**Hand-over after the visit to the national police procurement office**

The office buys for the regional bomb squads by open tender and expects to call off 100 machines a year. It wants a small tracked bomb disposal robot with a gripping arm, driven by radio. It is for trains, coaches and flats, where its large robots don't fit. The control unit is a separate lot.

What they need:

- Mass 29 kg with batteries, the limit for one officer carrying it.
- Pass a 460 mm aisle. To turn in a train vestibule, its running gear may be at most 680 mm long.
- Travel on a van shelf 1,050 mm deep with 480 mm of height.
- Climb stairs with 200 mm risers and 250 mm goings. Drive at 2.5 km/h or more on the flat.
- Lift 6.8 kg. Reach 1.5 m above the floor and 1.2 m ahead of the tracks. Grip objects 140 mm across.
- Show the operator the way ahead and behind, the scene from above, and the object in the grip.
- Work for three hours on 24 V, the voltage of their firing gear. Batteries change without tools.
- If power fails or someone stops it, it stays where it is, on stairs too, and the arm stays up.
- Offer a firing outlet near the hand. No single failure may fire it.
- Stand rain and a hose wash.
- Their own workshop must be able to take the arm off with hand tools.

The tender is scored half on price. To win it we have to build the robot for 18,000 euros or less.

We have our own milling, turning, sheet metal, welding and assembly. Our regular suppliers cast, forge, extrude, mould plastics and rubber, cut gears, print, harden, coat and build electronics.

# The design

## What stairs and a 6.8 kg load ask for

The stair's nosings lie √(200² + 250²) = 320 mm apart. To rest on two of them at all times, the robot needs 640 mm of track on the slope. In the vestibule it may be only 680 mm long.

The load weighs 67 N. Reaching 1.5 m up and 1.2 m ahead takes an arm of about 1.3 m, which has to fold onto a 1.05 m shelf.

## Layouts weighed

| Question | Option | At the brief's limits | Result |
|---|---|---|---|
| Stairs | Fixed tracks | 640 mm of contact plus two wheel radii of 85 is 810 mm long | too long |
| | Front flippers only | 510 + 172 = 682 mm of contact, but the rear nosing can lie 320 - 255 = 65 mm ahead of the hull's middle | tips back |
| | Flippers at both ends | 440 + 2 × 172 = 784 mm; that nosing stays at least 72 mm behind the middle; folds to 610 | chosen |
| Arm | One boom | 1.3 m doesn't fit the shelf | out |
| | Two links and a tilting hand | 524 + 518 + 366 mm | chosen |
| Joint drives | Gear motor alone | 10.5 N m from a 36 mm motor; the shoulder needs 141 | out |
| | Strain wave sets | compact, but six dear sets, each with a brake | loses on price |
| | Worm sets on catalogue motors | 34:1 at the shoulder; help to hold the load | chosen |
| Hull | Cast tub | needs a pattern, and every seat is still bored | loses at 100 a year |
| | Bolted plates and a folded pan | sides are machined flat | chosen |

## Four belts within the aisle

From the middle outwards, each side has the hull to 110 mm, the main belt from 113 to 163, the flipper belt from 167 to 192, and the flipper bar to 203. Screw heads end at 205.2, so the robot is 410 mm wide.

The flipper wheel is bolted to the main wheel, so one motor a side drives all three of its belts. Each pair of flippers turns on a 20 mm shaft that runs through the hollow track axles. A tolerance ring in each flipper drive slips under a blow.

A 150 W motor drives each track through a 16 to 24 tooth chain. At 175 rpm this gives 117 rpm × 0.0735 m radius = 0.90 m/s, or 3.2 km/h.

## Torque at each axis

The arm's links are estimated at 2.1, 3.0 and 1.8 kg. The shoulder then needs 67 N × 1.379 m = 92 N m for the load and 49 for the links. A worm stage gives motor torque × ratio × 0.42.

| Axis | Sizing case | Needs, N m | Rated / peak |
|---|---|---|---|
| Track, each | stairs, empty / with the load | 8.2 / 9.7 | 9.4 / 16 |
| Flipper pair | the whole loaded robot on two tips, 393 N × 0.176 m | 69 | 58 / 74 |
| Turret | full reach on a 20° cross slope, 155 × sin 20° | 53 | 69 / 87 |
| Shoulder | full reach | 141 | 150 / 190 |
| Elbow | full reach | 76 | 84 / 107 |
| Wrist | hand level | 25 | 38 / 49 |
| Claw roll | load 87 mm off the axis | 5.8 | 5.8 / 8 |

The turret turns on a 95 mm crossed roller bearing. Its plate is dowelled between the hull sides.

At the shoulder, two 8 mm dowels a side, 40 mm apart, carry the peak into the arm tube: 190 / 0.04 / 2 = 2.4 kN each. On a 1.8 mm wall that is 165 MPa, of the 276 at which 6061-T6 yields. The worms run between angular contact or tapered roller bearings, which take their thrust.

## A claw that stays parallel

A 900 N screw moves a crosshead that rocks both inner fingers through 25 mm levers. Outer links keep the tips parallel. The pads open to 158 mm and press with at least 107 N, losses aside. Holding 67 N between two pads then needs a friction of 0.31, so the pads are rubber.

## Materials and processes at 100 a year

The price aim limits moulds to parts that repeat: eight wheels and six belts a robot. Most of the rest is cut from stock.

| Pieces | Material | Process, and what it asks |
|---|---|---|
| Side plates, decks | 6061-T6 | laser-cut, then pocketed; webs of 2 and 2.5 mm |
| Belly pan | 5052-H32, 2 mm | laser-cut, four bends |
| Turret housing, most gear cases, camera boxes | 6061-T6 | milled; corner radii for the cutter |
| Shoulder case | 7075-T6 | milled, seats bored |
| Arm tubes | 6061-T6 | sawn; ends broached to fit their plugs |
| Track axles, flipper shafts | 7075-T6 | turned, hard anodised |
| Link plates, palm plates | 7075-T6 | laser-cut, holes finished afterwards |
| Fingers | 7075-T6 | milled, pivots reamed |
| Worms | 16MnCr5 | turned, thread case-hardened and polished |
| Joint shafts | 42CrMo4 | turned, splines milled |
| Track and flipper wheels | PA6-GF30 | injection-moulded; 1° draft, windows by slides |
| Belts | natural rubber on aramid | compression-moulded round an endless ply |
| Rollers, tip wheels | acetal | turned |
| Battery cradle | PA12 | sintered, no mould |
| Seals between covers | EPDM; sponge at the battery door | cut from sheet |

Gear motors, bronze worm wheels, bearings, chain, cameras, radio and connectors are bought.

## Power, stopping and firing

Two 24 V, 5.55 Ah lithium iron phosphate packs hold 24 × 11.1 = 266 Wh. The controller keeps 5% of that for raising the arm, and the other 253 Wh give 84 W on average for three hours. The packs lift out by loops, under a door with six thumb screws.

The stop button opens two relay contacts in series and closes the track brakes. Shoulder and elbow have brakes too. The other worms have a lead angle of 4.8° and hold by friction alone, while it stays above tan 4.8° × cos 20° = 0.08.

Firing needs a key switch, a relay worked by the controller and a second relay worked by the radio's own output. At rest the second one shorts the outlet. The firing plugs fit no supply socket.

## Cables past the joints

Hull wires rise through the turret's 30 mm bore. Two 6 mm cables then follow the arm outside, in clips, with loops at shoulder and elbow. The right one carries supply, bus and picture, the left one only the firing circuit. A slip ring feeds the grip motor, so the claw rolls without end.

## Putting it together, and taking it apart

Axles and track drives go onto the side plates first. The sides close over the flipper shafts. Worm drives, belly pan and boards, and turret carrier follow, then batteries, running gear and decks. Turret housing, shoulder gear and arm come last.

The arm comes off by eight screws, four dowels with extractor threads, four cable clips and two plugs. The rear deck lifts with the turret in place and bares the main board.

## Check against the brief

- **Mass, 29 kg:** missed. The pieces add up to about 33 kg. The arm needs a locking coupling and four cable clips that open by hand, so that its 6.9 kg are carried apart and 26 kg remain. The coupling has to carry the shoulder's 190 N m without play, and how is still to be worked out.
- **Aisle, 460 mm:** met, 410.
- **Running gear, 680 mm:** met, 610. The folded arm's claw stands 330 mm ahead of the tracks, so the operator raises the arm to turn.
- **Shelf, 1,050 × 480 mm:** met, about 950 mm long and 427 high at the mast head.
- **Stairs:** to be tested, for grip and for tipping back. With the load, the tracks and a flipper pair can run above their rating; how long their motors bear that has to be worked out. Over the hull's middle, the centre of mass may lie only 72 × 250 / 200 = 90 mm above the nosings, and it lies higher. So the robot climbs forwards and comes down backwards, and the controller holds the upper arm 60° up and the forearm out uphill, along the tracks. The arm's 6.9 kg then lie about 810 mm ahead of the middle and 637 up, the other 26 kg about 27 and 130. Together that is 191 mm ahead and 236 up, and the plumb line meets the nosings 191 - 236 × 200 / 250 = 2 mm ahead of the middle, within the 72. With the load the upper arm stands square to the tracks, which gives 321 - 343 × 200 / 250 = 47 mm.
- **Speed, 2.5 km/h:** met, 3.2.
- **Lift 6.8 kg:** met close in, missed at full reach. By estimate the drives hold it there, but the shoulder has only 6% to spare, 150 N m against 141, so the links have to be weighed and the worm stage's 0.42 measured. Load and arm also pull with 12.8 kg m about the lowered flippers' tips, against 9.6 behind them. On level ground it tips with the load at about 1 m ahead of the shoulder or 0.6 m to the side (estimates, to be tested). The controller stops the arm at three quarters of the moment that tips the robot, and has to allow for slopes by a tilt sensor on the main board, which isn't in the model yet. With the flippers lowered that leaves about 0.8 m ahead and 0.45 m to the side; folded, as in the vestibule, they leave far less ahead, so the limit follows their angle.
- **Reach, 1.5 m up and 1.2 m ahead:** met when empty with the flippers lowered, 1.66 m up and 1.38 m ahead of the tracks. The arm then pulls with 4.2 kg m against 9.6. With the flippers folded it would tip the robot, 5.4 against 5.1.
- **Grip, 140 mm:** met, 158.
- **Views:** met, by front, rear, mast, forearm and claw cameras.
- **Three hours:** to be tested. At full track power the packs last about 45 minutes.
- **24 V, and batteries without tools:** met. The folded arm lies over the battery door, so it has to be raised before the packs run flat. The controller warns the operator at 10% of the charge, and at 5% it stops the tracks and flippers. That keeps back 13 Wh; raising the arm by 90° takes 13 s at 67 W, or 0.24 Wh. Radio and cameras alone go on drawing 15.5 W, which would use up the rest in 50 minutes; relays, boards and lamps shorten that, so it has to go up at once.
- **Holding without power:** missed at the claw roll, which has neither worm nor brake, so a load off its axis can turn it. Its motor needs a spring brake. The hand has 21 mm behind the motor for brake and leads; whether they fit there or the hand has to grow is still to be worked out. All else that has to hold is to be tested; if flippers, turret or wrist creep when shaken, their motors need brakes too.
- **Firing safety:** to be tested, after a failure analysis of switch, relays, board and wiring, since no test alone can rule out every single failure. The outlet is on the forearm, 165 mm behind the wrist.
- **Rain and hose:** to be tested. Shoulder, elbow and wrist have only their bearings' own seals; if water passes, they need shaft seals.
- **Arm off with hand tools:** met. The front deck is the weak spot: it comes off only after the turret housing.
- **18,000 euros:** not costed. Worm joints, the bolted hull and the few moulds serve it.

To the buyer: the model that follows has neither the arm coupling, with its clips, nor the roll brake, nor the tilt sensor. All three hold up its release, as do the open sums and tests and the costing. Would you accept two loads to carry, and 6.8 kg lifted only close in?

design.py (build123d, millimetres) builds the pieces and their assembly, and ends with product, the parts list, where each made piece names the folder of its shop programs. Its other words: bodies: what moves as one, the first standing still; joins: how the copies of a body hold; joints: a tree, each at 0 in the pose drawn; stops: copies that meet at the end of a range; loops: pins that close a linkage; couples: gears, screws, belts and cables; order: each copy with the way it comes from, and how far; show: about six seconds of the product at work; yearly: how many are made in a year; spec: the ratings, loads, sizes and flows of such a product; drives: what moves each axis; tools: tool points with their payload; harnesses: wires and cables with their ends, holds and runs, cut to length. Part 1 of 6:

FILE: design.py
"""Tracked bomb disposal robot with four flippers, a five-axis arm and a folding camera mast."""

import math
from contextlib import contextmanager

from build123d import *


# Side views (hull, links, gear cases) are drawn with X forward, Y up and Z to the robot's right.

# ---- Pose, in degrees
FRONT_FLIPPER_UP, REAR_FLIPPER_UP = -3.5, 11.5
TURRET_LEFT, SHOULDER_UP, ELBOW_OPEN, WRIST_UP = 15, 25, 7.5, -9
MAST_LEAN = 10

# ---- Hull
HULL_END, HULL_SIDE, HULL_BOTTOM, HULL_CREASE, HULL_TOP = 293, 110, 40, 83, 172
PAN_T, PAN_BEND_R = 2, 3
SIDE_T, SIDE_WEB = 8, 2
HULL_IN, FLOOR = HULL_SIDE - SIDE_T, HULL_BOTTOM + PAN_T
WALL_IN, SEAM = HULL_END - PAN_T, HULL_SIDE - SIDE_T / 2
BELLY_END = HULL_END - (HULL_CREASE - HULL_BOTTOM)
PAN_SCREWS = [-240, -170, -85, 0, 85, 170, 240]
BAR_T, BAR_H, BAR_SCREW_Y = 12, 22, 155
BAR_X = WALL_IN - BAR_T / 2
GASKET_T, GASKET_GAP = 1.2, 1
DECK_T, DECK_WEB = 8, 2.5
DECK_Z = HULL_TOP + GASKET_GAP
DECK_TOP = DECK_Z + DECK_T
DECK_SIDE_SCREWS, DECK_END_SCREWS = [-262, -172, -82, -50, 28, 106, 184, 262], [-40, 40]
DECK_JOINT, DECK_BAR_W, DECK_BAR_H = -66, 24, 12  # behind the sweep of the turret's tail
DECK_BAR_SCREWS = [(s * 5.5 - DECK_JOINT, HULL_TOP - DECK_BAR_H / 2) for s in (-1, 1)]
JOINT_SCREWS = [(x, DECK_JOINT + s * DECK_BAR_W / 4) for x in DECK_END_SCREWS for s in (-1, 1)]
DECK_SCREWS = [(s * SEAM, y) for s in (-1, 1) for y in DECK_SIDE_SCREWS] + [(x, s * BAR_X) for s in (-1, 1) for x in DECK_END_SCREWS] + JOINT_SCREWS
LATCH_X, LATCH_W, LATCH_T, LATCH_PITCH, LATCH_Z, LATCH_BACK = 82, 47, 1.5, 32, 161.5, 9
LATCH_SCREWS = [s * LATCH_X + k * LATCH_PITCH / 2 for s in (-1, 1) for k in (-1, 1)]
EYE_Z, BEZEL, BEZEL_T, EYE_D = 132, 68, 3, 38
BEZEL_SCREWS = [(x, y) for x in (-28, 28) for y in (-27.5, 0, 27.5)]
POST_SCREWS = [(107, 75), (118, 75)]
POST_FACE, RING_Z, READER_PITCH = 260.5, 57, 14

# ---- Batteries, boards and deck fittings, in plan
BATTERY, BATTERY_AT = (108, 58, 104), [(-4, 26), (-4, 86)]
HATCH_AT, HATCH, DOOR, DOOR_T = (-4, 56), (111, 122), (122, 152), 3
FUSE_HATCH, FUSE_DOOR = (-31.5, 46, 139), (-37, 154)  # hatch and door go on over the main board's fuses
DOOR_SCREWS, DOOR_FOAM, DOOR_GAP = [(-40, -69), (40, -69), (-48, 69), (54, 69), (-22, 147), (46, 147)], 3, 2
PULL_LOOP, PACK_SOCKET_X = (15, 46, 21), 35
CRADLE_FLOOR, CRADLE_SCREWS = 2, [(x, y) for x in (-61.5, 61.5) for y in (-45, 45)]
BOARD_T = 1.6
MAIN_BOARD, MAIN_AT, MAIN_LIFT = (116, 136), (-10, 185), 70
MAIN_HOLES = [(x, y) for x in (-50, 50) for y in (-64, 55)]
TRACK_BOARD, TRACK_BOARD_AT, DRIVER_LIFT = (92, 62), (-14, -42), 10
TRACK_HOLES = [(x, y) for x in (-42, 42) for y in (-27, 27)]
JOINT_BOARD, JOINT_HOLES = (54, 36), [(-23, 0), (23, 0)]
JOINT_BOARD_AT, HEAT_PAD, HEAT_PAD_X = [(-32, -98), (30, -98)], (25, 12), -6
RADIO, RADIO_AT, RADIO_SCREWS = (32, 90, 28), (82, 10), [(0, -35), (0, 35)]
ANTENNA_AT, STOP_AT, SWITCH_AT, KEY_AT = [(82, -20), (82, 30)], (82, 150), (25, 266), (-8, 266)
WALL_TIES, TUB_TIE = {"right": [(105, 135), (-9, 100)], "left": [(80, 90), (-9, 120)]}, (-30, 203)
BRIDGE_POSTS, BRIDGE_TIES, BRIDGE_LIFT, BRIDGE_T = [(0, -120.5), (0, -195)], (-108, -226), 55, 2
SPEAKER, SPEAKER_AT, SPEAKER_SCREWS = (18, 84, 58), (-51, 186), [(0, -30), (0, 30)]

# ---- Tracks and flippers
AXLE_X, AXLE_Y = 220, 85
WHEEL_R, WHEEL_FLANGE_R, WHEEL_RING_R, WHEEL_BARS, WHEEL_WEB = 72, 75, 62, 12, 7
WHEEL_BORE, WHEEL_PCD, WHEEL_BOLTS, DRAFT = 2 * WHEEL_RING_R - 0.5, 44, 6, 1
RIB_H, RIBS_A_TURN, FIRST_BAR = 2.2, 36, 15
RIB_PHASE = FIRST_BAR % (360 / RIBS_A_TURN)
DRUM_BORE, DRUM_WALL, DRUM_DEPTH, BLADE_T, BLADE_DEPTH = 55, 3.6, 30, 3.6, 42  # inside the main wheels
CORD_DEPTH, CORD_T, CORD_EDGE = 1.5, 0.8, 1.5  # the belts' tension ply, from their inner face and one edge
TRACK_W, TRACK_T, TRACK_Z, TRACK_CLEATS, TRACK_CLEAT_H = 50, 4, 138, 23, 9
BELT_W, BELT_T, BELT_Z, BELT_CLEATS, BELT_CLEAT_H = 25, 3, 179.5, 11, 10
WHEEL_JOINT = TRACK_Z + TRACK_W / 2 + 2
FLIPPER_L, TIP_R, TIP_FLANGE_D = 176, 35, 77
FLIPPER_BAR_W, FLIPPER_BAR_T, FLIPPER_BAR_Z, FLIPPER_BAR_SCREWS = 28, 7, 196, [(120, 0), (136, 0)]
FLIPPER_SHAFT_D, FLIPPER_SQUARE = 20, 14
CREST_X, CREST_TOP, CREST_R = -62, 187, 150
CREST_TRAVEL, TIP_TRAVEL = (-12, 6), 3  # for the belts' tension
FRAME_Z, FRAME_T, FRAME_BOLTS = 151, 6, [(-15, 78), (-15, 114)]
ROLLER_D, ROLLER_W, ROLLER_PIN, ROLLER_PITCH = 30, 26, 10, 54
ROAD_ROLLERS = [((k - 2.5) * ROLLER_PITCH, AXLE_Y - WHEEL_R + RIB_H + ROLLER_D / 2) for k in range(6)]
AXLE_D, AXLE_SEAT, AXLE_BEARING_W, AXLE_BEARINGS = 30, 42, 7, (104, 135)  # 6806 bearings
HOUSING_D, HOUSING_FLANGE, HOUSING_PCD, HOUSING_END = 48, 69, 61, 150
AXLE_NOSE, DRIVEN_END, IDLER_END = 170, 75, 99
GROOVE_D, GROOVE_W, CIRCLIP_T = 28.6, 1.6, 1.5  # DIN 471 groove and circlip for 30
THRUST_T, FLIPPER_RECESS = 2, 2
FLIPPER_HUB_Z, FLIPPER_SEAT_Z = AXLE_NOSE + THRUST_T + 0.2, FLIPPER_BAR_Z + FLIPPER_BAR_T - FLIPPER_RECESS
BUSH_L, O_RING_GROOVE, GLAND_L = 15, 2.5, 5
NOSE_BUSH = AXLE_NOSE - GLAND_L - O_RING_GROOVE - BUSH_L
CHAIN_PITCH, CHAIN_ROLLER, CHAIN_LINKS, CHAIN_Z = 6.35, 3.3, 44, 92  # 04C chain
SPROCKET_FACES, AXLE_KEY, AXLE_KEY_L, AXLE_KEYWAY = (-12, 1.4), 5, 12, 3  # DIN 6885 key 5 x 5 x 12
AXLE_KEY_Z = CHAIN_Z + sum(SPROCKET_FACES) / 2
AXLE_TEETH, MOTOR_TEETH, CHAIN_CENTRES, CHAIN_SLOPE = 24, 16, 75.77, -11
TRACK_MOTOR_AT = (-AXLE_X + CHAIN_CENTRES * math.cos(math.radians(CHAIN_SLOPE)), AXLE_Y + CHAIN_CENTRES * math.sin(math.radians(CHAIN_SLOPE)))
MOTOR_PLATE_Z, MOTOR_PLATE_T, MOTOR_POSTS = 70, 7, [(-148, 101), (-120, 100), (-114, 71)]

# ---- Worm drives: the wheel turns about Z, the worm lies along X above it, its motor toward -X
# Hardened, polished worms run in gear grease on throated wheels of aluminium bronze. At rated torque the flanks bear 660 MPa at the shoulder
# and 600 at elbow and wrist, of the 1050 that DIN 3996 allows for 1500 hours. Leads of 4.8 degrees hold by themselves; shoulder and elbow have brakes.
PRESSURE_ANGLE, BACKLASH, SHIM_T = 20, 0.15, 1
# Worms: pitch diameter d, half the thread's length, and the depth of the socket for the motor's shaft
LONG_WORM = dict(module=1.5, d=18, start=-31, shoulders=(-23, 23), end=31, thread=13, socket=14, bearings=("7902", "7001"))
ARM_WORM = dict(module=1.5, d=18, start=-55, shoulders=(-47, 15), end=21, thread=11, socket=14, bearings=("7902", "7900"))
ELBOW_WORM = dict(module=2, d=20, start=-72, shoulders=(-62, 22), end=31, thread=13.5, socket=22, bearings=("7002B", "7200B"))
SHOULDER_WORM = dict(module=2, d=20, start=-47, shoulders=(-34.25, 26.25), end=38, thread=14.5, socket=22, bearings=("30202", "30202"))
HULL_GEAR = dict(worm=LONG_WORM, teeth=50, face=14)
CLUTCH_D, CLUTCH_BORE, CLUTCH_W, CLUTCH_END = 56, 58, 10, 12
CLUTCH_CLIP_D, CLUTCH_CLIP_Z = 55, HULL_GEAR["face"] / 2 + 0.1  # DIN 471 groove
BLOCK_FOOT, BLOCK_SCREWS, BLOCK_DOWELS = 23, [(x, y) for x in (-14, 14) for y in (-10, 18)], [(0, 18), (26, -10)]
FLIPPER_WHEEL_Z = HULL_IN - BLOCK_FOOT
MOTOR_PILOT, MOTOR_PCD, MOTOR_SHAFT, MOTOR_KEY, KEYWAY_R, ADAPTER_T = 18, 26, 8, 3, 5.4, 8
HULL_ADAPTER, ARM_ADAPTER = dict(side=40, pitch=32, screw=4), dict(side=35, pitch=27.5, screw=3)
# Gear motors: diameter, length, pilot, screw circle, screw size, screw count
MOTOR_42, MOTOR_36 = (42, 152, 28, 35, 4, 4), (36, 122, MOTOR_PILOT, MOTOR_PCD, 3, 4)
MOTOR_32, MOTOR_25 = (32, 112, MOTOR_PILOT, MOTOR_PCD, 3, 4), (25, 58, 11, 19, 3, 2)
SHOULDER_MOTOR, ELBOW_MOTOR = (36, 128, MOTOR_PILOT, MOTOR_PCD, 3, 4), (32, 130, MOTOR_PILOT, MOTOR_PCD, 3, 4)
GRIP_MOTOR = (25, 80, 11, 19, 3, 2)
# Pitch joints: case radius and half width, cover joint, cover top, cover screws, bearing, shaft, and the lobes and screw on each of its ends
SHOULDER = dict(worm=SHOULDER_WORM, teeth=34, face=16, r=41, half=24, split=18, top=27, screw=4, screw_at=(36, 22), bearing="6905",
                hub=12, hexagon=27, lobes=9, clock=0, end_screw=5, plate=(25, 31))
ELBOW = dict(worm=ELBOW_WORM, teeth=28, face=14, r=35, half=18.15, split=13.5, top=24, screw=3, screw_at=(30, 20), bearing="6904",
             hub=8, hexagon=22, lobes=7, clock=180, end_screw=5, plate=(19.15, 23.15))
WRIST = dict(worm=ARM_WORM, teeth=28, face=14, r=26.5, half=18.15, split=13.5, top=21.5, screw=3, screw_at=(20.7, 17.5), bearing="6902",
             hub=9, hexagon=16, lobes=5, clock=0, end_screw=4, plate=(19.15, 23.15))
SPACER_T, SPLINE_PLAY, JOINT_WASHER_T = 1, 0.01, 2

# ---- Turret
TURRET_Y = -170
CARRIER_Z, CARRIER_T, CARRIER_REAR, CARRIER_FRONT, CARRIER_SCREWS = 152, 8, -72, 52, (-64, -27, 10)
CARRIER_DOWELS, CARRIER_RIM = (-55, 1), 2
SLEW_Z, SLEW_D, SLEW_H, SLEW_INNER_PCD, SLEW_OUTER_PCD = CARRIER_Z + CARRIER_T, 95, 15, 45, 83  # crossed roller bearing 35 x 95 x 15
SLEW_PILOT = SLEW_D + 0.04
TURRET_WHEEL_Z, SPINDLE_NECK, TURRET_RING_Z, TURRET_READER_Y = CARRIER_Z - BLOCK_FOOT, 53, 141, -39
TURRET_STOP, STOP_PIN_AT, STOP_PIN_D, STOP_PIN_Z = 102, -45, 6, 155.5  # the controller halts 2 degrees short of the stops
TUB_REAR, TUB_FRONT, TUB_SIDE, TUB_BOTTOM, TUB_TOP, TUB_WALL = -89, 57, 39, 182.5, 232, 3
TUB_BULKHEAD, TUB_BOSS, TUB_SEAL = 10, 70, 80
# The floor is thick round the boss, and rises in steps beside the motor to the front wall: where each begins, its top, and the motor's half width there
TUB_STEPS = [(-50, 187, 0), (-44, 192, 13), (-14, 200, 18.5)]
MOTOR_TILT = 19  # the shoulder motor goes in shaft first, and is swung down
LID_T, LID_BOSS, TUB_SIDE_SCREWS = 3, 16, [(24, 188), (42, 188)]
LID_SCREWS = [(x, y) for x in (TUB_REAR + 4.2, LID_BOSS, TUB_FRONT - 5) for y in (-34.8, 34.8)]
TUB_SOCKET, VENT_AT = (-61, 219), (-48, -22)
GUARD_T, GUARD_SCREWS = 4, [(22, 207), (22, 224), (34, 215.5)]
GUARD_CLIP, GUARD_CLIP_LEAN = (72, 206), 80
SHOULDER_AT = (TUB_FRONT - SHOULDER_WORM["start"], 250)  # behind the guards
CASE_FLANGE_T, CASE_BOLTS = 10, [(y, z) for y in (35, 56) for z in (-29, 29)]

# ---- Arm
TUBE_WALL, SIZED_WALL, PLUG_PLAY = 2, 1.8, 0.1  # the tubes' ends are broached to size for their plugs
PLUG_INSET = SIZED_WALL + PLUG_PLAY / 2
UPPER_W, UPPER_H, UPPER_Y, UPPER_START, UPPER_END, SHOULDER_PLUG_L = 50, 40, 34, -87, -503, 72
ELBOW_AT, ELBOW_RANGE = (-522, 44), (3, 263)
NOTCH_END, FORK_END = -453, -409  # the forearm swings back into the notch
LINK_SCREWS = [(x, UPPER_Y + y) for x in (-97, -124) for y in (-11, 11)]
FORK_SCREWS = [(x, UPPER_Y + y) for x in (-443, -417) for y in (-10, 10)]
# Two dowels a side carry each joint's peak torque into the tube, whose walls bear 165 MPa; they are tight in the plug only, and can be drawn
LINK_DOWEL, LINK_DOWELS = 8, [(x, UPPER_Y) for x in (-110, -150)]
FORK_DOWEL, FORK_DOWELS = 6, [(x, UPPER_Y) for x in (-447, -415)]
ARM_CLIPS, CLIP_Z, LINK_CLIP, LINK_HOLE = (-230, -380), 18, (-98.5, UPPER_Y), (-68, -2)
REST_AT, STUD_AT = (-108, 2), (-136, 2)
FORE_W, FORE_L, FORE_START = 40, 518, ELBOW["r"]
FORE_END = FORE_L - WRIST["r"]
UPPER_SEATS = [(UPPER_END, FORK_END + 1), (UPPER_START - SHOULDER_PLUG_L - 1, UPPER_START)]
FORE_SEATS = [(FORE_START, 1 - ELBOW_WORM["start"]), (FORE_L + ARM_WORM["start"] - 1, FORE_END)]
SPIGOT_SIDE, SPIGOT_TOP = [(x, y) for x in (-57, -41) for y in (-13.5, 13.5)], [(z, -36.5) for z in (-12, 12)]
BOX_X, BOX_L, BOX_H, BOX_Z, BOX_WALL, BOX_FRONT = 330, 41, 44, (-28, 64), 3, 4
BOX_LENS, BOX_SOCKET, BOX_WAY, BOX_FEET = (29, 49), (29, -29), (0, -27), [(-12, 5.5), (12, 5.5)]
COLLAR_D, COLLAR_L, CAMERA_SPIGOT, CAMERA_FLAT = 25, 8, 18, 8
CLAW_WAY, CLAW_FEET = (41, -27), [(33, 13), (57, 13)]
BOX_LID_SCREWS = [(y, z) for y in (4, BOX_H - 4) for z in (BOX_Z[0] + 4, BOX_Z[1] - 4)]
BOX_LID_SOCKETS, BOX_BOARD, BOX_LIFT = [(14, 47), (29, 4)], (22, 9.5), 5
LAMP_AT, LAMP_D, CLAMP_X, CLAMP_L, CLAMP_SCREWS = (43, 50), 20, 262, 22, (267, 279)
CLAMP_BOTTOM, CLAMP_SIDE, CLAMP_NOSE, CLAMP_EYE, LEVER_STUD = 14, 57, 36, (20.5, 48), 20
TOOL_SOCKET_X, TOOL_CLIP_X, WRIST_CLIP_X, SIDE_SCREW_DROP, TERMINAL_SCREWS = 353, 222, 362, 14, [(-8, 0), (8, 0)]
# Parts that a nut holds in a panel: their thread, its flats, and the nut across its flats
ANTENNA_NECK, SWITCH_NECK = (12, 10.5, 15), (16, 14, 19)
# Connectors of three sizes, none of which fits another: the socket's neck, flange and nose, and the plug's diameter, length, rise and reach
SIGNAL = dict(socket="Panel socket", nut="Socket nut", plug="plug", by="push-pull 6", pitch=1.8,
              neck=ANTENNA_NECK, flange=15, nose=10, nose_pitch=0.75, d=14, rise=11, reach=24)
SUPPLY = dict(socket="Supply socket", nut="Supply socket nut", plug="supply plug", by="M17 8", pitch=1.8,
              neck=(17, 15, 20), flange=20, nose=15, nose_pitch=1, d=21, length=52, rise=22, reach=34)
FIRING = dict(socket="Firing socket", nut="Firing socket nut", plug="firing plug", by="M8 3", pitch=3,
              neck=(10, 8.5, 13), flange=13, nose=8, nose_pitch=1, d=11, rise=11, reach=24)
SOCKET_PANEL, SOCKET_NUT, SOCKET_BACK, SOCKET_NOSE = 3, 2.5, 8, 7
TUB_SOCKET_TURN, LID_SOCKET_TURN, HEAD_SOCKET_TURN = -20, 45, -80  # the sockets' flats point the angled plugs
CABLE_D, CLIP_REACH, CLIP_T = 6, 12, 0.8
RIVET_HOLE, RIVET_HEAD, RIVET_SPOT, RIVET_THREAD = 6.1, 0.5, 7.2, (-3.2, -7.7)  # M4 rivet nuts as set

# ---- Hand and claw
HAND_W, HAND_TOP, HAND_BOTTOM, HAND_START, HAND_END = 50, 25, -50, 57, 150
HAND_CAP_L, HAND_FORK_SCREWS = 16, [(65, -11), (65, 11)]
HAND_BOX_AT, HAND_SOCKET = (116, HAND_TOP, -BOX_LENS[1]), (104, -16)  # the box overhangs away from the lamp and the zoom camera
ROLL_SPIGOT, ROLL_FACE, ROLL_COVER_END = 138, 155, 173
HAND_SEATS = [(HAND_START, HAND_END)]
ROLL_SCREWS, ROLL_COVER_SCREWS = [(143, 19.5), (143, -42)], [(y, z) for y in (19.5, -44.5) for z in (-19.5, 19.5)]
ROLL_MODULE, ROLL_TEETH, PINION_TEETH, PINION_KEY, ROLL_GEAR = 1, 40, 26, 2, (156, 163)
ROLL_CENTRES = ROLL_MODULE * (ROLL_TEETH + PINION_TEETH) / 2
PINION_BEARING, ROLL_DOWELS = 165, [(-22, -20), (-22, 20)]  # 6702 bearing
ROTOR_START, ROTOR_D, ROTOR_L, ROTOR_FLATS, FORK_PLAY = 63, 8, 25, 6, 0.3
ROLL_KEEPERS = [(-18, -15.5), (-18, 15.5)]
GRIP_MOTOR_X, TONGUE, PALM_GAP, PALM_T = 169, (174, 186), 12, 4
PALM_SCREWS = [(x, y) for x in (177, 183) for y in (-14, 14)]
FINGER_ROOT, FINGER_END, FINGER_PAIR = (211, 36), (308, 20), (-3, 14)
FINGER_W, FINGER_T, FINGER_BOW, PIN_D = 8, 11.7, 12, 4
LEVER_L, LEVER_BACK, LEVER_BALL = 25, 20, 8
LEVER_END = (-LEVER_L * math.sin(math.radians(LEVER_BACK)), -LEVER_L * math.cos(math.radians(LEVER_BACK)))
TIP_L, TIP_H, TIP_FACE, PAD_T = 58, 20, -9, 4

# ---- Rail, handle and mast
RAIL_X, RAIL_W, RAIL_H, RAIL_Y, RAIL_SCREWS = -78, 24, 17, (-97, 280), (-8, 140, 215)
HANDLE_Y, HANDLE_SPAN, HANDLE_H, HANDLE_D, HANDLE_R = 12, 100, 42, 10, 16
MAST_AT, MAST_W, MAST_BELOW, MAST_ABOVE = (-86, 275, 235), 20, 22, 134
FOOT_T, FOOT_EAR, FOOT_SCREWS = 8, 6, (240, 256)
MAST_STOP_D, MAST_STOP_R, MAST_STOP_ANGLE = 6, 20, -20
YOKE_Y, HEAD_PIVOT, HEAD, HEAD_FACE_T = 116, 158, (44, 48, 32), 3
HEAD_Y, HEAD_LENS_Y, HEAD_LED_Y, HEAD_PCD = 168, -3, 17, 29
MAST_CLIP = (-3, 22)
HEAD_SOCKET_Y, REAR_SOCKET = 6, (125, 72)
HEAD_SCREWS = [(x, y) for x in (-18.5, 18.5) for y in (-20.5, 20.5)]

# ---- Bearings: bore, outside, width, grams, kind
BEARINGS = {"608": (8, 22, 7, 12, "sealed ball"), "6806": (30, 42, 7, 24, "sealed ball"), "6902": (15, 28, 7, 16, "sealed ball"),
            "6904": (20, 37, 9, 36, "sealed ball"), "3806": (30, 42, 10, 34, "double-row ball"), "7001": (12, 28, 8, 21, "angular contact ball"),
            "7900": (10, 22, 6, 10, "angular contact ball"), "7902": (15, 28, 7, 16, "angular contact ball"), "6905": (25, 42, 9, 42, "sealed ball"),
            "7002B": (15, 32, 9, 30, "40 degree angular contact ball"), "7200B": (10, 30, 9, 31, "40 degree angular contact ball"),
            "30202": (15, 35, 11.75, 54, "tapered roller"), "6702": (15, 21, 4, 4, "sealed ball")}
SEAT, LEAD_IN = 0.01, 0.5  # the grip of a bearing's m5 journal or N7 seat, and the seat's chamfer
DOWEL_GRIP, DOWEL_PLAY = 0.02, 0.03

# ---- Threads: pitch, clearance hole, counterbore
PITCH = {2: 0.4, 2.5: 0.45, 3: 0.5, 4: 0.7, 5: 0.8, 6: 1, 8: 1.25}
CLEAR = {2: 2.4, 2.5: 2.9, 3: 3.4, 4: 4.5, 5: 5.5, 6: 6.6, 8: 9}
COUNTERBORE = {3: 6.2, 4: 7.8, 5: 9.5}
CAP_HEAD = {2.5: 4.5, 3: 5.5, 4: 7, 5: 8.5, 6: 10, 8: 13}  # ISO 4762
BUTTON_HEAD = {2.5: 4.7, 3: 5.7, 4: 7.6, 5: 9.5, 6: 10.5, 8: 14}  # ISO 7380
CUT, BOTH = Mode.SUBTRACT, (-1, 1)
ALONG_X, ALONG_Y = Plane.YZ, Plane.ZX  # points on them are (y, z) and (z, x)


# ======== Sketches and features


def polar(r, angle, centre=(0, 0)):
    return (centre[0] + r * math.cos(math.radians(angle)), centre[1] + r * math.sin(math.radians(angle)))


def circle_of(d, count, start=0, centre=(0, 0)):
    return [polar(d / 2, start + 360 * k / count, centre) for k in range(count)]


def square_of(pitch, centre=(0, 0)):
    return [(centre[0] + i * pitch / 2, centre[1] + k * pitch / 2) for i in BOTH for k in BOTH]


def shifted(points, by):
    return [(x + by[0], y + by[1]) for x, y in points]


def outline(points, r=0):
    """A polygon with corners of radius r; a point's third number is its own radius."""
    with BuildSketch(mode=Mode.PRIVATE) as sketch:
        area = sum(a[0] * b[1] - b[0] * a[1] for a, b in zip(points, points[1:] + points[:1]))
        Polygon(*[p[:2] for p in (points if area > 0 else points[::-1])], align=None)
        for p in points:
            if radius := (p[2] if len(p) > 2 else r):
                fillet(sketch.vertices().sort_by_distance((*p[:2], 0))[0], radius)
    return sketch.sketch


def rectangle(x0, x1, y0, y1, r=0):
    return outline([(x0, y0), (x1, y0), (x1, y1), (x0, y1)], r)


def centred(w, h, r=0, at=(0, 0)):
    return rectangle(at[0] - w / 2, at[0] + w / 2, at[1] - h / 2, at[1] + h / 2, r)


def slot(a, b, width):
    with BuildSketch(mode=Mode.PRIVATE) as sketch:
        with Locations(((a[0] + b[0]) / 2, (a[1] + b[1]) / 2)):
            SlotCenterToCenter(math.dist(a, b), width, rotation=math.degrees(math.atan2(b[1] - a[1], b[0] - a[0])))
    return sketch.sketch


def key_outline(width, length, middle=0):
    return slot(*[(0, middle + s * (length - width) / 2) for s in BOTH], width)


def hexagon(across_flats):
    return outline(circle_of(across_flats / math.cos(math.pi / 6), 6))


def slab(sketch, z0, z1, plane=Plane.XY, mode=Mode.ADD):
    """Extrudes the sketch from z0 to z1 along the plane's normal."""
    extrude(plane.offset(min(z0, z1)) * sketch, amount=abs(z1 - z0), dir=plane.z_dir, mode=mode)


def bosses(d, z0, z1, at=((0, 0),), plane=Plane.XY, mode=Mode.ADD):
    with Locations(*[plane.location * Pos(x, y, (z0 + z1) / 2) for x, y in at]):
        Cylinder(d / 2, abs(z1 - z0), mode=mode)


def holes(d, z0, z1, at=((0, 0),), plane=Plane.XY):
    bosses(d, z0, z1, at, plane, CUT)


def seating(d, mouth, floor, at=((0, 0),), plane=Plane.XY):
    """Bores for bearings, seals and spigots, with a lead-in at the mouth."""
    holes(d, mouth, floor, at, plane)
    inward = 1 if floor > mouth else -1
    with Locations(*[plane.location * Pos(x, y, mouth + inward * LEAD_IN / 2) for x, y in at]):
        Cone(*(d / 2 + LEAD_IN, d / 2)[::inward], LEAD_IN, mode=CUT)


def tapped(size, z0, z1, at=((0, 0),), plane=Plane.XY):
    """Blind threads from the face z0 to z1; the tap drill goes two pitches deeper."""
    holes(size, z0, z1, at, plane)
    holes(size - PITCH[size], z0, z1 + math.copysign(2 * PITCH[size], z1 - z0), at, plane)


def dowelled(d, z0, z1, at, plane=Plane.XY, play=-DOWEL_GRIP):
    """Blind reamed holes for ISO 2338 dowels that reach from the face z0 to z1."""
    holes(d + play, z0, z1 + math.copysign(0.5, z1 - z0), at, plane)
    holes(d - 0.2, z0, z1 + math.copysign(2, z1 - z0), at, plane)


def socket_hole(at, turn, z0, z1, plane=Plane.XY, neck=SIGNAL["neck"]):
    """The cut-out for a socket or switch, with two flats that keep it from turning."""
    with BuildSketch(mode=Mode.PRIVATE) as sketch:
        with Locations(at):
            Circle(neck[0] / 2 + 0.1)
            Rectangle(neck[0] + 1, neck[1] + 0.2, rotation=turn, mode=Mode.INTERSECT)
    slab(sketch.sketch, z0, z1, plane, CUT)


def counterbored(size, z0, z1, at, plane=Plane.XY):
    """Holes for cap screws whose heads lie flush with the face z0."""
    holes(CLEAR[size], z0, z1, at, plane)
    holes(COUNTERBORE[size], z0, z0 + math.copysign(size, z1 - z0), at, plane)


def turned(profile, mode=Mode.ADD):
    """Revolves (diameter, z) corners about Z; a third number chamfers that corner."""
    corners, points = [Vector(p[0] / 2, p[1]) for p in profile], []
    for k, p in enumerate(profile):
        beside = (corners[k - 1], corners[(k + 1) % len(profile)])
        points += [corners[k] + (q - corners[k]).normalized() * p[2] for q in beside] if len(p) > 2 else [corners[k]]
    revolve(Plane.XZ * outline([(p.X, p.Y) for p in points]), Axis.Z, mode=mode)


def lead_of(worm):
    return math.pi * worm["module"] / math.cos(math.asin(worm["module"] / worm["d"]))


def pitch_radius(gear):
    return gear["teeth"] * lead_of(gear["worm"]) / math.pi / 2


def centres(gear):
    """From a worm wheel's axis to its worm's."""
    return round(pitch_radius(gear) + gear["worm"]["d"] / 2, 1)


def involute_teeth(teeth, r, root, tip, pressure, thicker=0.0):
    """One tooth lies on +X; thicker is what a profile shift adds to each flank at the pitch radius r."""
    base, waist = r * math.cos(pressure), root + (tip - root) * 5 / 9

    def half_angle(radius):
        roll = math.acos(min(base / radius, 1))
        return math.degrees(math.pi / 2 / teeth + (thicker - BACKLASH / 2) / r + math.tan(pressure) - pressure - math.tan(roll) + roll)

    edges = []
    for k in range(teeth):
        middle, following = 360 * k / teeth, 360 * (k + 1) / teeth
        rising = [polar(q, middle - half_angle(q)) for q in (root, waist, tip)]
        falling = [polar(q, middle + half_angle(q)) for q in (tip, waist, root)]
        edges += [Edge.make_three_point_arc(*rising), Edge.make_line(rising[2], falling[0]),
                  Edge.make_three_point_arc(*falling), Edge.make_line(falling[2], polar(root, following - half_angle(root)))]
    return Face(Wire(edges))


def spur_teeth(teeth, module):
    r = teeth * module / 2
    return involute_teeth(teeth, r, r - 1.25 * module, r + module, math.radians(PRESSURE_ANGLE))


class Loop:
    """A belt's line, anticlockwise round circles (x, y, r), measured from where it meets the first."""

    def __init__(self, circles):
        self.circles, leaves, self.runs = circles, [], []
        for a, b in zip(circles, circles[1:] + circles[:1]):
            apart = math.dist(a[:2], b[:2])
            leaves.append(math.degrees(math.atan2(b[1] - a[1], b[0] - a[0]) - math.acos((a[2] - b[2]) / apart)))
            self.runs.append(math.sqrt(apart ** 2 - (a[2] - b[2]) ** 2))
        self.wraps = [(leaves[k - 1], (leaves[k] - leaves[k - 1]) % 360) for k in range(len(circles))]
        self.arcs = [math.radians(wrap[1]) * c[2] for wrap, c in zip(self.wraps, circles)]
        self.length = sum(self.arcs) + sum(self.runs)

    def distance(self, k, angle):
        """How far along the line that angle of circle k lies."""
        return sum(self.arcs[:k]) + sum(self.runs[:k]) + math.radians((angle - self.wraps[k][0]) % 360) * self.circles[k][2]

    def place(self, s):
        """The place at distance s, with X pointing outward."""
        s %= self.length
        for (x, y, r), (start, _), arc, run in zip(self.circles, self.wraps, self.arcs, self.runs):
            if s <= arc + run + 1e-9:
                return Pos(x, y) * Rot(0, 0, start + math.degrees(min(s, arc) / r)) * Pos(r, max(s - arc, 0))
            s -= arc + run

    def face(self, out):
        arcs = [[polar(r + out, start + wrap * k / 2, (x, y)) for k in range(3)] for (x, y, r), (start, wrap) in zip(self.circles, self.wraps)]
        edges = [e for a, b in zip(arcs, arcs[1:] + arcs[:1]) for e in (Edge.make_three_point_arc(*a), Edge.make_line(a[2], b[0]))]
        return Face(Wire(edges))


HULL_CENTRES, SHOULDER_CENTRES, FORE_Y, WRIST_CENTRES = map(centres, (HULL_GEAR, SHOULDER, ELBOW, WRIST))
FORE_TOP = FORE_Y + FORE_W / 2
WHEEL_SCREWS = circle_of(WHEEL_PCD, WHEEL_BOLTS, FIRST_BAR)
CREST_ROLLERS = [polar(CREST_R - RIB_H - ROLLER_D / 2, angle, (CREST_X, CREST_TOP - CREST_R)) for angle in (85, 100)]
FLIPPER_ANGLES = (FRONT_FLIPPER_UP, 180 - REAR_FLIPPER_UP)


# ======== Hull


def hull_outline(inset, top):
    """The hull from the side, inset from the pan's outer face."""
    slant, r = inset * math.tan(math.pi / 8), PAN_BEND_R + PAN_T - inset
    half = [(BELLY_END - slant, HULL_BOTTOM + inset, r), (HULL_END - inset, HULL_CREASE + slant, r), (HULL_END - inset, top, 0)]
    return outline(half + [(-x, y, r) for x, y, r in half[::-1]])


def side_plate(hand):
    """Seen from outside: the flipper drive at +X, the track drive at -X. hand is 1 on the right side."""
    frame_bolts = [(hand * x, y) for x, y in FRAME_BOLTS]
    with BuildPart() as plate:
        slab(hull_outline(PAN_T, HULL_TOP), 0, SIDE_T)
        pocket = [(-182, 53), (182, 53), (182, 148), (92, 148), (92, 161), (-92, 161), (-92, 148),
                  (-280, 148), (-280, 90), (-258, 90), (-258, 123), (-182, 123)]
        slab(outline(pocket, 6), 0, SIDE_T - SIDE_WEB, mode=CUT)
        slab(rectangle(258, 280, 90, 148, 6), 0, SIDE_T - SIDE_WEB, mode=CUT)
        bosses(14, 0, SIDE_T, MOTOR_POSTS)
        slab(slot(*frame_bolts, 26), 0, SIDE_T)
        for end in BOTH:
            seating(HOUSING_D, SIDE_T, 0, [(end * AXLE_X, AXLE_Y)])
            holes(4, 0, SIDE_T, circle_of(HOUSING_PCD, 4, 0, (end * AXLE_X, AXLE_Y)))
            counterbored(4, SIDE_T, 0, [(end * BAR_X, BAR_SCREW_Y)])
        counterbored(4, SIDE_T, 0, [(hand * (x - TURRET_Y), CARRIER_Z + CARRIER_T / 2) for x in CARRIER_SCREWS])
        counterbored(4, SIDE_T, 0, [(hand * x, y) for x, y in DECK_BAR_SCREWS])
        counterbored(5, SIDE_T, 0, shifted(BLOCK_SCREWS, (AXLE_X, AXLE_Y + HULL_CENTRES)))
        holes(4 - DOWEL_GRIP, 0, SIDE_T, shifted(BLOCK_DOWELS, (AXLE_X, AXLE_Y + HULL_CENTRES)))
        holes(4 - DOWEL_GRIP, 0, SIDE_T, [(hand * (x - TURRET_Y), CARRIER_Z + CARRIER_T / 2) for x in CARRIER_DOWELS])
        holes(5, 0, SIDE_T, MOTOR_POSTS)
        holes(8, 0, SIDE_T, frame_bolts)
        tapped(4, FLOOR, FLOOR + 7.2, [(SIDE_T / 2, x) for x in PAN_SCREWS], ALONG_Y)
        tapped(4, HULL_TOP, HULL_TOP - 8, [(SIDE_T / 2, -hand * y) for y in DECK_SIDE_SCREWS], ALONG_Y)
    return plate.part


def make_right_side_plate():
    return side_plate(1)


def make_left_side_plate():
    return side_plate(-1)


FLOOR_SCREWS = (shifted(MAIN_HOLES, MAIN_AT) + shifted(TRACK_HOLES, TRACK_BOARD_AT) + shifted(RADIO_SCREWS, RADIO_AT) + BRIDGE_POSTS
                + shifted(CRADLE_SCREWS, HATCH_AT) + [p for at in JOINT_BOARD_AT for p in shifted(JOINT_HOLES, at)])


def make_belly_pan():
    with BuildPart() as pan:
        slab(hull_outline(0, HULL_TOP), -HULL_SIDE, HULL_SIDE)
        slab(hull_outline(PAN_T, HULL_TOP), -HULL_SIDE, HULL_SIDE, mode=CUT)
        holes(CLEAR[4], HULL_BOTTOM, FLOOR, [(s * SEAM, x) for s in BOTH for x in PAN_SCREWS], ALONG_Y)
        holes(CLEAR[3], HULL_BOTTOM, FLOOR, [(-x, -y) for x, y in FLOOR_SCREWS], ALONG_Y)
        for end in BOTH:
            screws = [(EYE_Z + y, x) for x, y in BEZEL_SCREWS] + [(y, end * z) for y, z in POST_SCREWS] + [(LATCH_Z, z) for z in LATCH_SCREWS]
            holes(CLEAR[4], end * WALL_IN, end * HULL_END, screws, ALONG_X)
            holes(EYE_D + 1, end * WALL_IN, end * HULL_END, [(EYE_Z, 0)], ALONG_X)
        socket_hole(REAR_SOCKET, 0, -HULL_END, -WALL_IN, ALONG_X)
    return pan.part


def make_end_bar():
    with BuildPart() as bar:
        slab(rectangle(WALL_IN - BAR_T, WALL_IN, HULL_TOP - BAR_H, HULL_TOP), -HULL_IN, HULL_IN)
        slab(rectangle(EYE_Z, EYE_Z + 22, -22, 22, 4), WALL_IN - BAR_T, WALL_IN, ALONG_X, CUT)  # clears the drive camera
        holes(4, WALL_IN - BAR_T, WALL_IN, [(LATCH_Z, z) for z in LATCH_SCREWS] + [(EYE_Z + y, x) for x, y in BEZEL_SCREWS if y > 0], ALONG_X)
        tapped(4, HULL_TOP, HULL_TOP - 9, [(z, BAR_X) for z in DECK_END_SCREWS], ALONG_Y)
        for s in BOTH:
            tapped(4, s * HULL_IN, s * (HULL_IN - 10), [(BAR_X, BAR_SCREW_Y)])
    return bar.part


def deck_plate(end):
    """From the deck's joint to the front (-1) or the rear (1)."""
    joint, own = DECK_JOINT + end * 0.15, [p for p in DECK_SCREWS if (p[1] - DECK_JOINT) * end > 0]
    slab(outline([(-HULL_SIDE, joint), (HULL_SIDE, joint), (HULL_SIDE, end * HULL_END, 3), (-HULL_SIDE, end * HULL_END, 3)]), 0, DECK_T)
    counterbored(4, DECK_T, 0, [p for p in own if abs(p[0]) < SEAM])
    holes(CLEAR[4], 0, DECK_T, own)


def make_front_deck():
    rear, boss = DECK_JOINT - DECK_BAR_W / 2, SLEW_D / 2 + 4
    with BuildPart() as deck:
        deck_plate(-1)
        pocket = [(99, -276), (99, rear), (boss, rear), (boss, TURRET_Y - boss, 50)]
        slab(outline(pocket + [(-p[0], *p[1:]) for p in pocket[::-1]], 9), 0, DECK_T - DECK_WEB, mode=CUT)
        slab(rectangle(3 - boss, boss - 3, TURRET_Y + boss, rear, 9), 0, DECK_T - DECK_WEB, mode=CUT)
        seating(SLEW_PILOT, 0, 3, [(0, TURRET_Y)])  # centres the deck and its seal on the turret's bearing
        seating(TUB_SEAL, DECK_T, 0, [(0, TURRET_Y)])  # seat of the 70 x 80 x 5 shaft seal
        holes(4, 0, DECK_T, [(x, LATCH_BACK - HULL_END) for x in LATCH_SCREWS])
    return deck.part


def hatch_outline():
    (x, y), (left, right, end) = (side / 2 for side in HATCH), FUSE_HATCH
    return outline([(-x, -y), (x, -y), (x, y), (right, y), (right, end), (left, end), (left, y), (-x, y)], 4.5)


def door_outline():
    (x, y), (left, end) = (side / 2 for side in DOOR), FUSE_DOOR
    return outline([(-x, -y), (x, -y), (x, end), (left, end), (left, y), (-x, y)], 10)


def make_rear_deck():
    front = DECK_JOINT + DECK_BAR_W / 2
    with BuildPart() as deck:
        deck_plate(1)
        pocket = [(-99, front), (99, front), (99, 278), (-66, 278), (-66, 134), (-41, 134), (-41, 210), (60, 210), (60, -22), (-99, -22)]
        slab(outline(pocket, 9), 0, DECK_T - DECK_WEB, mode=CUT)
        slab(rectangle(-99, -68, 4, 128, 9), 0, DECK_T - DECK_WEB, mode=CUT)
        slab(Pos(*HATCH_AT) * hatch_outline(), 0, DECK_T, mode=CUT)
        holes(5, 0, DECK_T, [(RAIL_X, y) for y in RAIL_SCREWS] + shifted(DOOR_SCREWS, HATCH_AT))
        for neck, places in ((ANTENNA_NECK, ANTENNA_AT), (SWITCH_NECK, [STOP_AT, SWITCH_AT, KEY_AT])):
            for at in places:
                socket_hole(at, 0, 0, DECK_T, neck=neck)
        holes(CLEAR[3], 0, DECK_T, shifted(SPEAKER_SCREWS, SPEAKER_AT))
        holes(14, 0, DECK_T, [SPEAKER_AT])
    return deck.part


def make_deck_bar():
    bottom = HULL_TOP - DECK_BAR_H
    with BuildPart() as bar:
        slab(centred(2 * HULL_IN, DECK_BAR_W, 0, (0, DECK_JOINT)), bottom, HULL_TOP)
        for x, length in ((-67, 40), (0, 66), (67, 40)):
            slab(centred(length, DECK_BAR_W - 6, 6.5, (x, DECK_JOINT)), bottom, HULL_TOP - 3, mode=CUT)
        holes(4, bottom, HULL_TOP, JOINT_SCREWS)
        for s in BOTH:
            tapped(4, s * HULL_IN, s * (HULL_IN - 10), [(-x, y) for x, y in DECK_BAR_SCREWS], ALONG_X)
    return bar.part


def flat_gasket(outside, windows, hole, screws_at, t=GASKET_T):
    with BuildPart() as gasket:
        slab(outside, 0, t)
        for window in windows:
            slab(window, 0, t, mode=CUT)
        holes(hole, 0, t, screws_at)
    return gasket.part


def make_deck_gasket():
    windows = [rectangle(1 - HULL_IN, HULL_IN - 1, DECK_JOINT + s * DECK_BAR_W / 2, s * (WALL_IN - BAR_T), 3) for s in BOTH]
    return flat_gasket(centred(2 * HULL_SIDE, 2 * HULL_END, 3), windows, CLEAR[4], DECK_SCREWS)


def make_battery_door():
    with BuildPart() as door:
        slab(door_outline(), 0, DOOR_T)
        holes(CLEAR[5], 0, DOOR_T, DOOR_SCREWS)
    return door.part


def make_door_gasket():
    """Closed-cell EPDM sponge: 400 N squeeze it by a third, until the door stands on its spacers."""
    return flat_gasket(door_outline(), [hatch_outline()], 8, DOOR_SCREWS, DOOR_FOAM)


def make_battery_pad():
    """Stiff closed-cell foam under the door that presses on each pack with four times its weight."""
    with BuildPart() as pad:
        slab(rectangle(0, DECK_TOP + DOOR_GAP - FLOOR - CRADLE_FLOOR - BATTERY[2] + 2, -50, 50), 0, 20)
    return pad.part


def make_battery_cradle():
    with BuildPart() as cradle:
        slab(centred(BATTERY[0] + 5, 2 * BATTERY[1] + 7, 5), 0, 45)
        for x, y in CRADLE_SCREWS:
            slab(centred(11, 12, 2, (x - math.copysign(1.5, x), y)), 0, 4)
        for x, y in BATTERY_AT:
            at = (x - HATCH_AT[0], y - HATCH_AT[1])
            slab(centred(BATTERY[0] + 0.8, BATTERY[1] + 0.6, 3, at), CRADLE_FLOOR, 45, mode=CUT)
            slab(centred(BATTERY[0] - 20, BATTERY[1] - 20, 5, at), 0, CRADLE_FLOOR, mode=CUT)
        holes(CLEAR[3], 0, 4, CRADLE_SCREWS)
    return cradle.part


def make_loom_bridge():
    """Carries the loom over the track motor and the flipper shaft."""
    with BuildPart() as bridge:
        slab(rectangle(-5, 5, BRIDGE_TIES[1] - 10, BRIDGE_TIES[0] + 8, 2), 0, BRIDGE_T)
        holes(CLEAR[3], 0, BRIDGE_T, BRIDGE_POSTS)
    return bridge.part


def make_camera_bezel():
    with BuildPart() as bezel:
        slab(centred(BEZEL, BEZEL, 6), 0, BEZEL_T)
        holes(EYE_D + 0.5, 0, BEZEL_T)
        holes(CLEAR[4], 0, BEZEL_T, BEZEL_SCREWS)
    return bezel.part


def make_sensor_post():
    with BuildPart() as post:
        side = [(WALL_IN, 124), (WALL_IN - 8, 124), (WALL_IN - 8, 99, 7), (POST_FACE, AXLE_Y + 6), (POST_FACE, AXLE_Y - 6), (WALL_IN - 16, AXLE_Y - 6), (WALL_IN, 95)]
        slab(outline(side), RING_Z - 11, POST_SCREWS[0][1] + 5)
        holes(4, WALL_IN - 8, WALL_IN, POST_SCREWS, ALONG_X)
        tapped(3, POST_FACE, POST_FACE + 7, [(AXLE_Y, RING_Z + s * READER_PITCH / 2) for s in BOTH], ALONG_X)
    return post.part


# ======== Tracks and flippers


def make_axle_housing():
    (inner, outer), seat = AXLE_BEARINGS, AXLE_SEAT - SEAT
    with BuildPart() as housing:
        turned([(seat, inner, 0.5), (HOUSING_D - 0.04, inner, 0.5), (HOUSING_D - 0.04, HULL_SIDE), (HOUSING_FLANGE, HULL_SIDE),
                (HOUSING_FLANGE, HULL_SIDE + 4, 0.5), (HOUSING_D, HULL_SIDE + 4), (HOUSING_D, HOUSING_END, 0.5), (seat, HOUSING_END, 0.5),
                (seat, outer), (39, outer), (39, inner + AXLE_BEARING_W), (seat, inner + AXLE_BEARING_W)])
        holes(CLEAR[4], HULL_SIDE, HULL_SIDE + 4, circle_of(HOUSING_PCD, 4))
    return housing.part

def hollow_axle(end, bore, grooves=()):
    """bore: the corners of its inner end; grooves: where further circlips begin."""
    shoulder, flange = AXLE_BEARINGS[1] + AXLE_BEARING_W, WHEEL_JOINT - WHEEL_WEB
    clips = [p for z in (*grooves, AXLE_BEARINGS[0] - GROOVE_W) for p in ((AXLE_D, z), (GROOVE_D, z), (GROOVE_D, z + GROOVE_W), (AXLE_D, z + GROOVE_W))]
    turned([(AXLE_D, end, 0.5), *clips, (AXLE_D, shoulder), (32, shoulder, 0.3), (32, HOUSING_END + 1), (53.5, HOUSING_END + 1, 0.5), (53.5, flange),
            (AXLE_D, flange), (AXLE_D, AXLE_NOSE, 0.5), (23, AXLE_NOSE, 0.3), (23, NOSE_BUSH), (21, NOSE_BUSH), *bore])
    holes(5, HOUSING_END + 1, flange, WHEEL_SCREWS)


def make_driven_axle():
    """The sprocket sits between two circlips, on a key that bears with 55 MPa at the peak of 16 N m. The flipper shaft runs clear under it."""
    with BuildPart() as axle:
        hollow_axle(DRIVEN_END, [(21, DRIVEN_END, 0.5)], (CHAIN_Z + SPROCKET_FACES[0] - GROOVE_W, CHAIN_Z + SPROCKET_FACES[1]))
        slab(key_outline(AXLE_KEY, AXLE_KEY_L, AXLE_KEY_Z), AXLE_D / 2 - AXLE_KEYWAY, AXLE_D, ALONG_X, CUT)
    return axle.part


def make_idler_axle():
    """A second bush carries the flipper shaft beside its worm wheel."""
    with BuildPart() as axle:
        hollow_axle(IDLER_END, [(21, IDLER_END + BUSH_L), (23, IDLER_END + BUSH_L), (23, IDLER_END, 0.5)])
    return axle.part


SPOKES = [Rot(0, 0, FIRST_BAR + 360 * k / WHEEL_BOLTS) for k in range(WHEEL_BOLTS)]


def cage_wheel(width, ribs, wear=0):
    """Two flanged rings with cross bars that lie between the belt's ribs; the spokes are on the side z = 0. wear: stock on the bars' flanks."""
    tread, bore, flange = 2 * (WHEEL_R - RIB_H), 2 * WHEEL_RING_R, 2 * WHEEL_FLANGE_R
    section, bars = [(-11, -2.2), (-1, -2), (0, -1.7), (0, 1.7), (-1, 2), (-11, 2.2)], []
    for angle in range(FIRST_BAR, 360, 360 // WHEEL_BARS):
        lean = 0 if angle % 90 == 45 else math.tan(math.radians((angle + 45) % 90 - 45))  # along the mould's nearest slide
        bars.append(Rot(0, 0, angle) * outline([(WHEEL_R + x, y + math.copysign(wear, y) - lean * x) for x, y in section]).face())
    with BuildPart() as wheel:
        for face, way in ((0, 1), (width, -1)):
            turned([(bore - 2, face), (flange, face), (flange, face + way * 1.6), (tread, face + way * 1.7), (tread, face + way * 3.8), (bore - 2, face + way * 4)])
        slab(Sketch(bars), 1, width - 1)
        turned([(0, 0), (WHEEL_BORE, 0), (WHEEL_BORE + 2 * width * math.tan(math.radians(DRAFT)), width), (0, width)], CUT)
        spoke = outline([(24, -7), (WHEEL_RING_R + 3, -4.5), (WHEEL_RING_R + 3, 4.5), (24, 7)]).face()
        extrude(Sketch([turn * spoke for turn in SPOKES]), amount=3.5, taper=DRAFT)
        add(ribs)
        turned([(AXLE_D + 0.3, 0), (58, 0), (57.8, 3.6), (35.2, 3.6), (35, WHEEL_WEB), (AXLE_D + 0.5, WHEEL_WEB)])
        with Locations(*[(x, y, WHEEL_WEB / 2) for x, y in WHEEL_SCREWS]):
            Cone(5.65, 5.5, WHEEL_WEB)
        holes(CLEAR[5], 0, WHEEL_WEB, WHEEL_SCREWS)
    return wheel.part


def make_main_wheel():
    """A drum round the axle's flange and six deep blades carry every other bar under the middle of the belt."""
    lean, outside = 2 * DRUM_DEPTH * math.tan(math.radians(DRAFT)), DRUM_BORE + 2 * DRUM_WALL
    with BuildPart() as ribs:
        blade = rectangle(DRUM_BORE / 2 + 1.5, WHEEL_RING_R + 2, -BLADE_T / 2, BLADE_T / 2).face()
        extrude(Sketch([turn * blade for turn in SPOKES]), amount=BLADE_DEPTH, taper=DRAFT)
        turned([(0, 0), (2 * WHEEL_RING_R + 2, 0), (2 * WHEEL_RING_R + 2, BLADE_DEPTH), (outside, DRUM_DEPTH), (0, DRUM_DEPTH)], Mode.INTERSECT)
        turned([(DRUM_BORE - 1, 0), (outside, 0), (outside - lean, DRUM_DEPTH), (DRUM_BORE + lean, DRUM_DEPTH)])
    return cage_wheel(TRACK_W + 4, ribs.part)


def make_flipper_wheel(wear=0):
    rim = 2 * WHEEL_RING_R + 2
    with BuildPart() as ribs:
        extrude(Sketch([turn * rectangle(26, WHEEL_RING_R + 3, -1.5, 1.5).face() for turn in SPOKES]), amount=WHEEL_WEB, taper=DRAFT)
        turned([(0, 0), (rim, 0), (rim, 3.6), (58, WHEEL_WEB), (0, WHEEL_WEB)], Mode.INTERSECT)
    return cage_wheel(BELT_W + 4, ribs.part, wear)


TRACK_LOOP = Loop([(AXLE_X, AXLE_Y, WHEEL_R), (CREST_X, CREST_TOP - CREST_R, CREST_R), (-AXLE_X, AXLE_Y, WHEEL_R)])
BELT_LOOP = Loop([(0, 0, WHEEL_R), (FLIPPER_L, 0, TIP_R)])


def rib_places(loop, bars):
    """Ribs at one pitch along the cord, between the wheels' bars, which are given as (circle, angle)."""
    cord = Loop([(x, y, r + CORD_DEPTH) for x, y, r in loop.circles])
    count = round(cord.length * RIBS_A_TURN / (2 * math.pi * (WHEEL_R + CORD_DEPTH)))
    pitch, first = cord.length / count, cord.distance(*bars[0])
    first += sum(math.remainder(cord.distance(*bar) - first, pitch) for bar in bars) / len(bars)
    return [cord.place(first + (k + 0.5) * pitch) * Pos(-CORD_DEPTH, 0) for k in range(count)]


def make_cord_ply(loop, width):
    with BuildPart(mode=Mode.PRIVATE) as ply:
        slab(loop.face(CORD_DEPTH + CORD_T / 2), -width / 2, width / 2 - CORD_EDGE)  # the mould holds it by one edge
        slab(loop.face(CORD_DEPTH - CORD_T / 2), -width / 2, width / 2, mode=CUT)
    return ply.part


def ribbed_band(loop, bars, thickness, width):
    slab(loop.face(thickness), -width / 2, width / 2)
    slab(loop.face(0), -width / 2, width / 2, mode=CUT)
    rib = outline([(-RIB_H, -2.2), (1, -3.4), (1, 3.4), (-RIB_H, 2.2)]).face()
    slab(Sketch([place * rib for place in rib_places(loop, bars)]), -width / 2, width / 2)


def make_main_track():
    """105 ribs. The aramid ply stretches 0.1% under the peak pull of 222 N; the two upper rollers tension it to 150 N."""
    loop = TRACK_LOOP
    with BuildPart(mode=Mode.PRIVATE) as cleat:
        loft([ALONG_X.offset(TRACK_T - 1.2) * centred(20, TRACK_W), ALONG_X.offset(TRACK_T + TRACK_CLEAT_H) * centred(10, TRACK_W - 8)])
    with BuildPart() as track:
        ribbed_band(loop, [(0, FLIPPER_ANGLES[0] + RIB_PHASE), (2, FLIPPER_ANGLES[1] + RIB_PHASE)], TRACK_T, TRACK_W)
        with Locations(*[loop.place(loop.arcs[0] + 14 + loop.length * k / TRACK_CLEATS) for k in range(TRACK_CLEATS)]):
            add(cleat.part)
        add(make_cord_ply(loop, TRACK_W), mode=CUT)
    return track.part


def make_flipper_belt():
    """55 ribs, on an aramid ply."""
    loop = BELT_LOOP
    cleat = outline([(BELT_T - 1, -3), (BELT_T + BELT_CLEAT_H, -1.5), (BELT_T + BELT_CLEAT_H, 1.5), (BELT_T - 1, 3)]).face()
    with BuildPart() as belt:
        ribbed_band(loop, [(0, 180 + RIB_PHASE)], BELT_T, BELT_W)
        places = [loop.place(loop.distance(1, 0) + loop.length * k / BELT_CLEATS) for k in range(BELT_CLEATS)]
        slab(Sketch([place * cleat for place in places]), -BELT_W / 2, BELT_W / 2)
        add(make_cord_ply(loop, BELT_W), mode=CUT)
    return belt.part


def make_tip_wheel():
    width, tread = BELT_W + 4, 2 * (TIP_R - RIB_H)
    with BuildPart() as wheel:
        turned([(52, 0, 1), (TIP_FLANGE_D, 0, 0.4), (TIP_FLANGE_D, 1.7), (tread, 1.7), (tread, width - 1.7), (TIP_FLANGE_D, width - 1.7),
                (TIP_FLANGE_D, width, 0.4), (52, width, 1), (52, width - 6), (19, width - 6), (19, 20), (21.96, 20), (21.96, 6, 0.5), (52, 6)])  # two 608 bearings
    return wheel.part
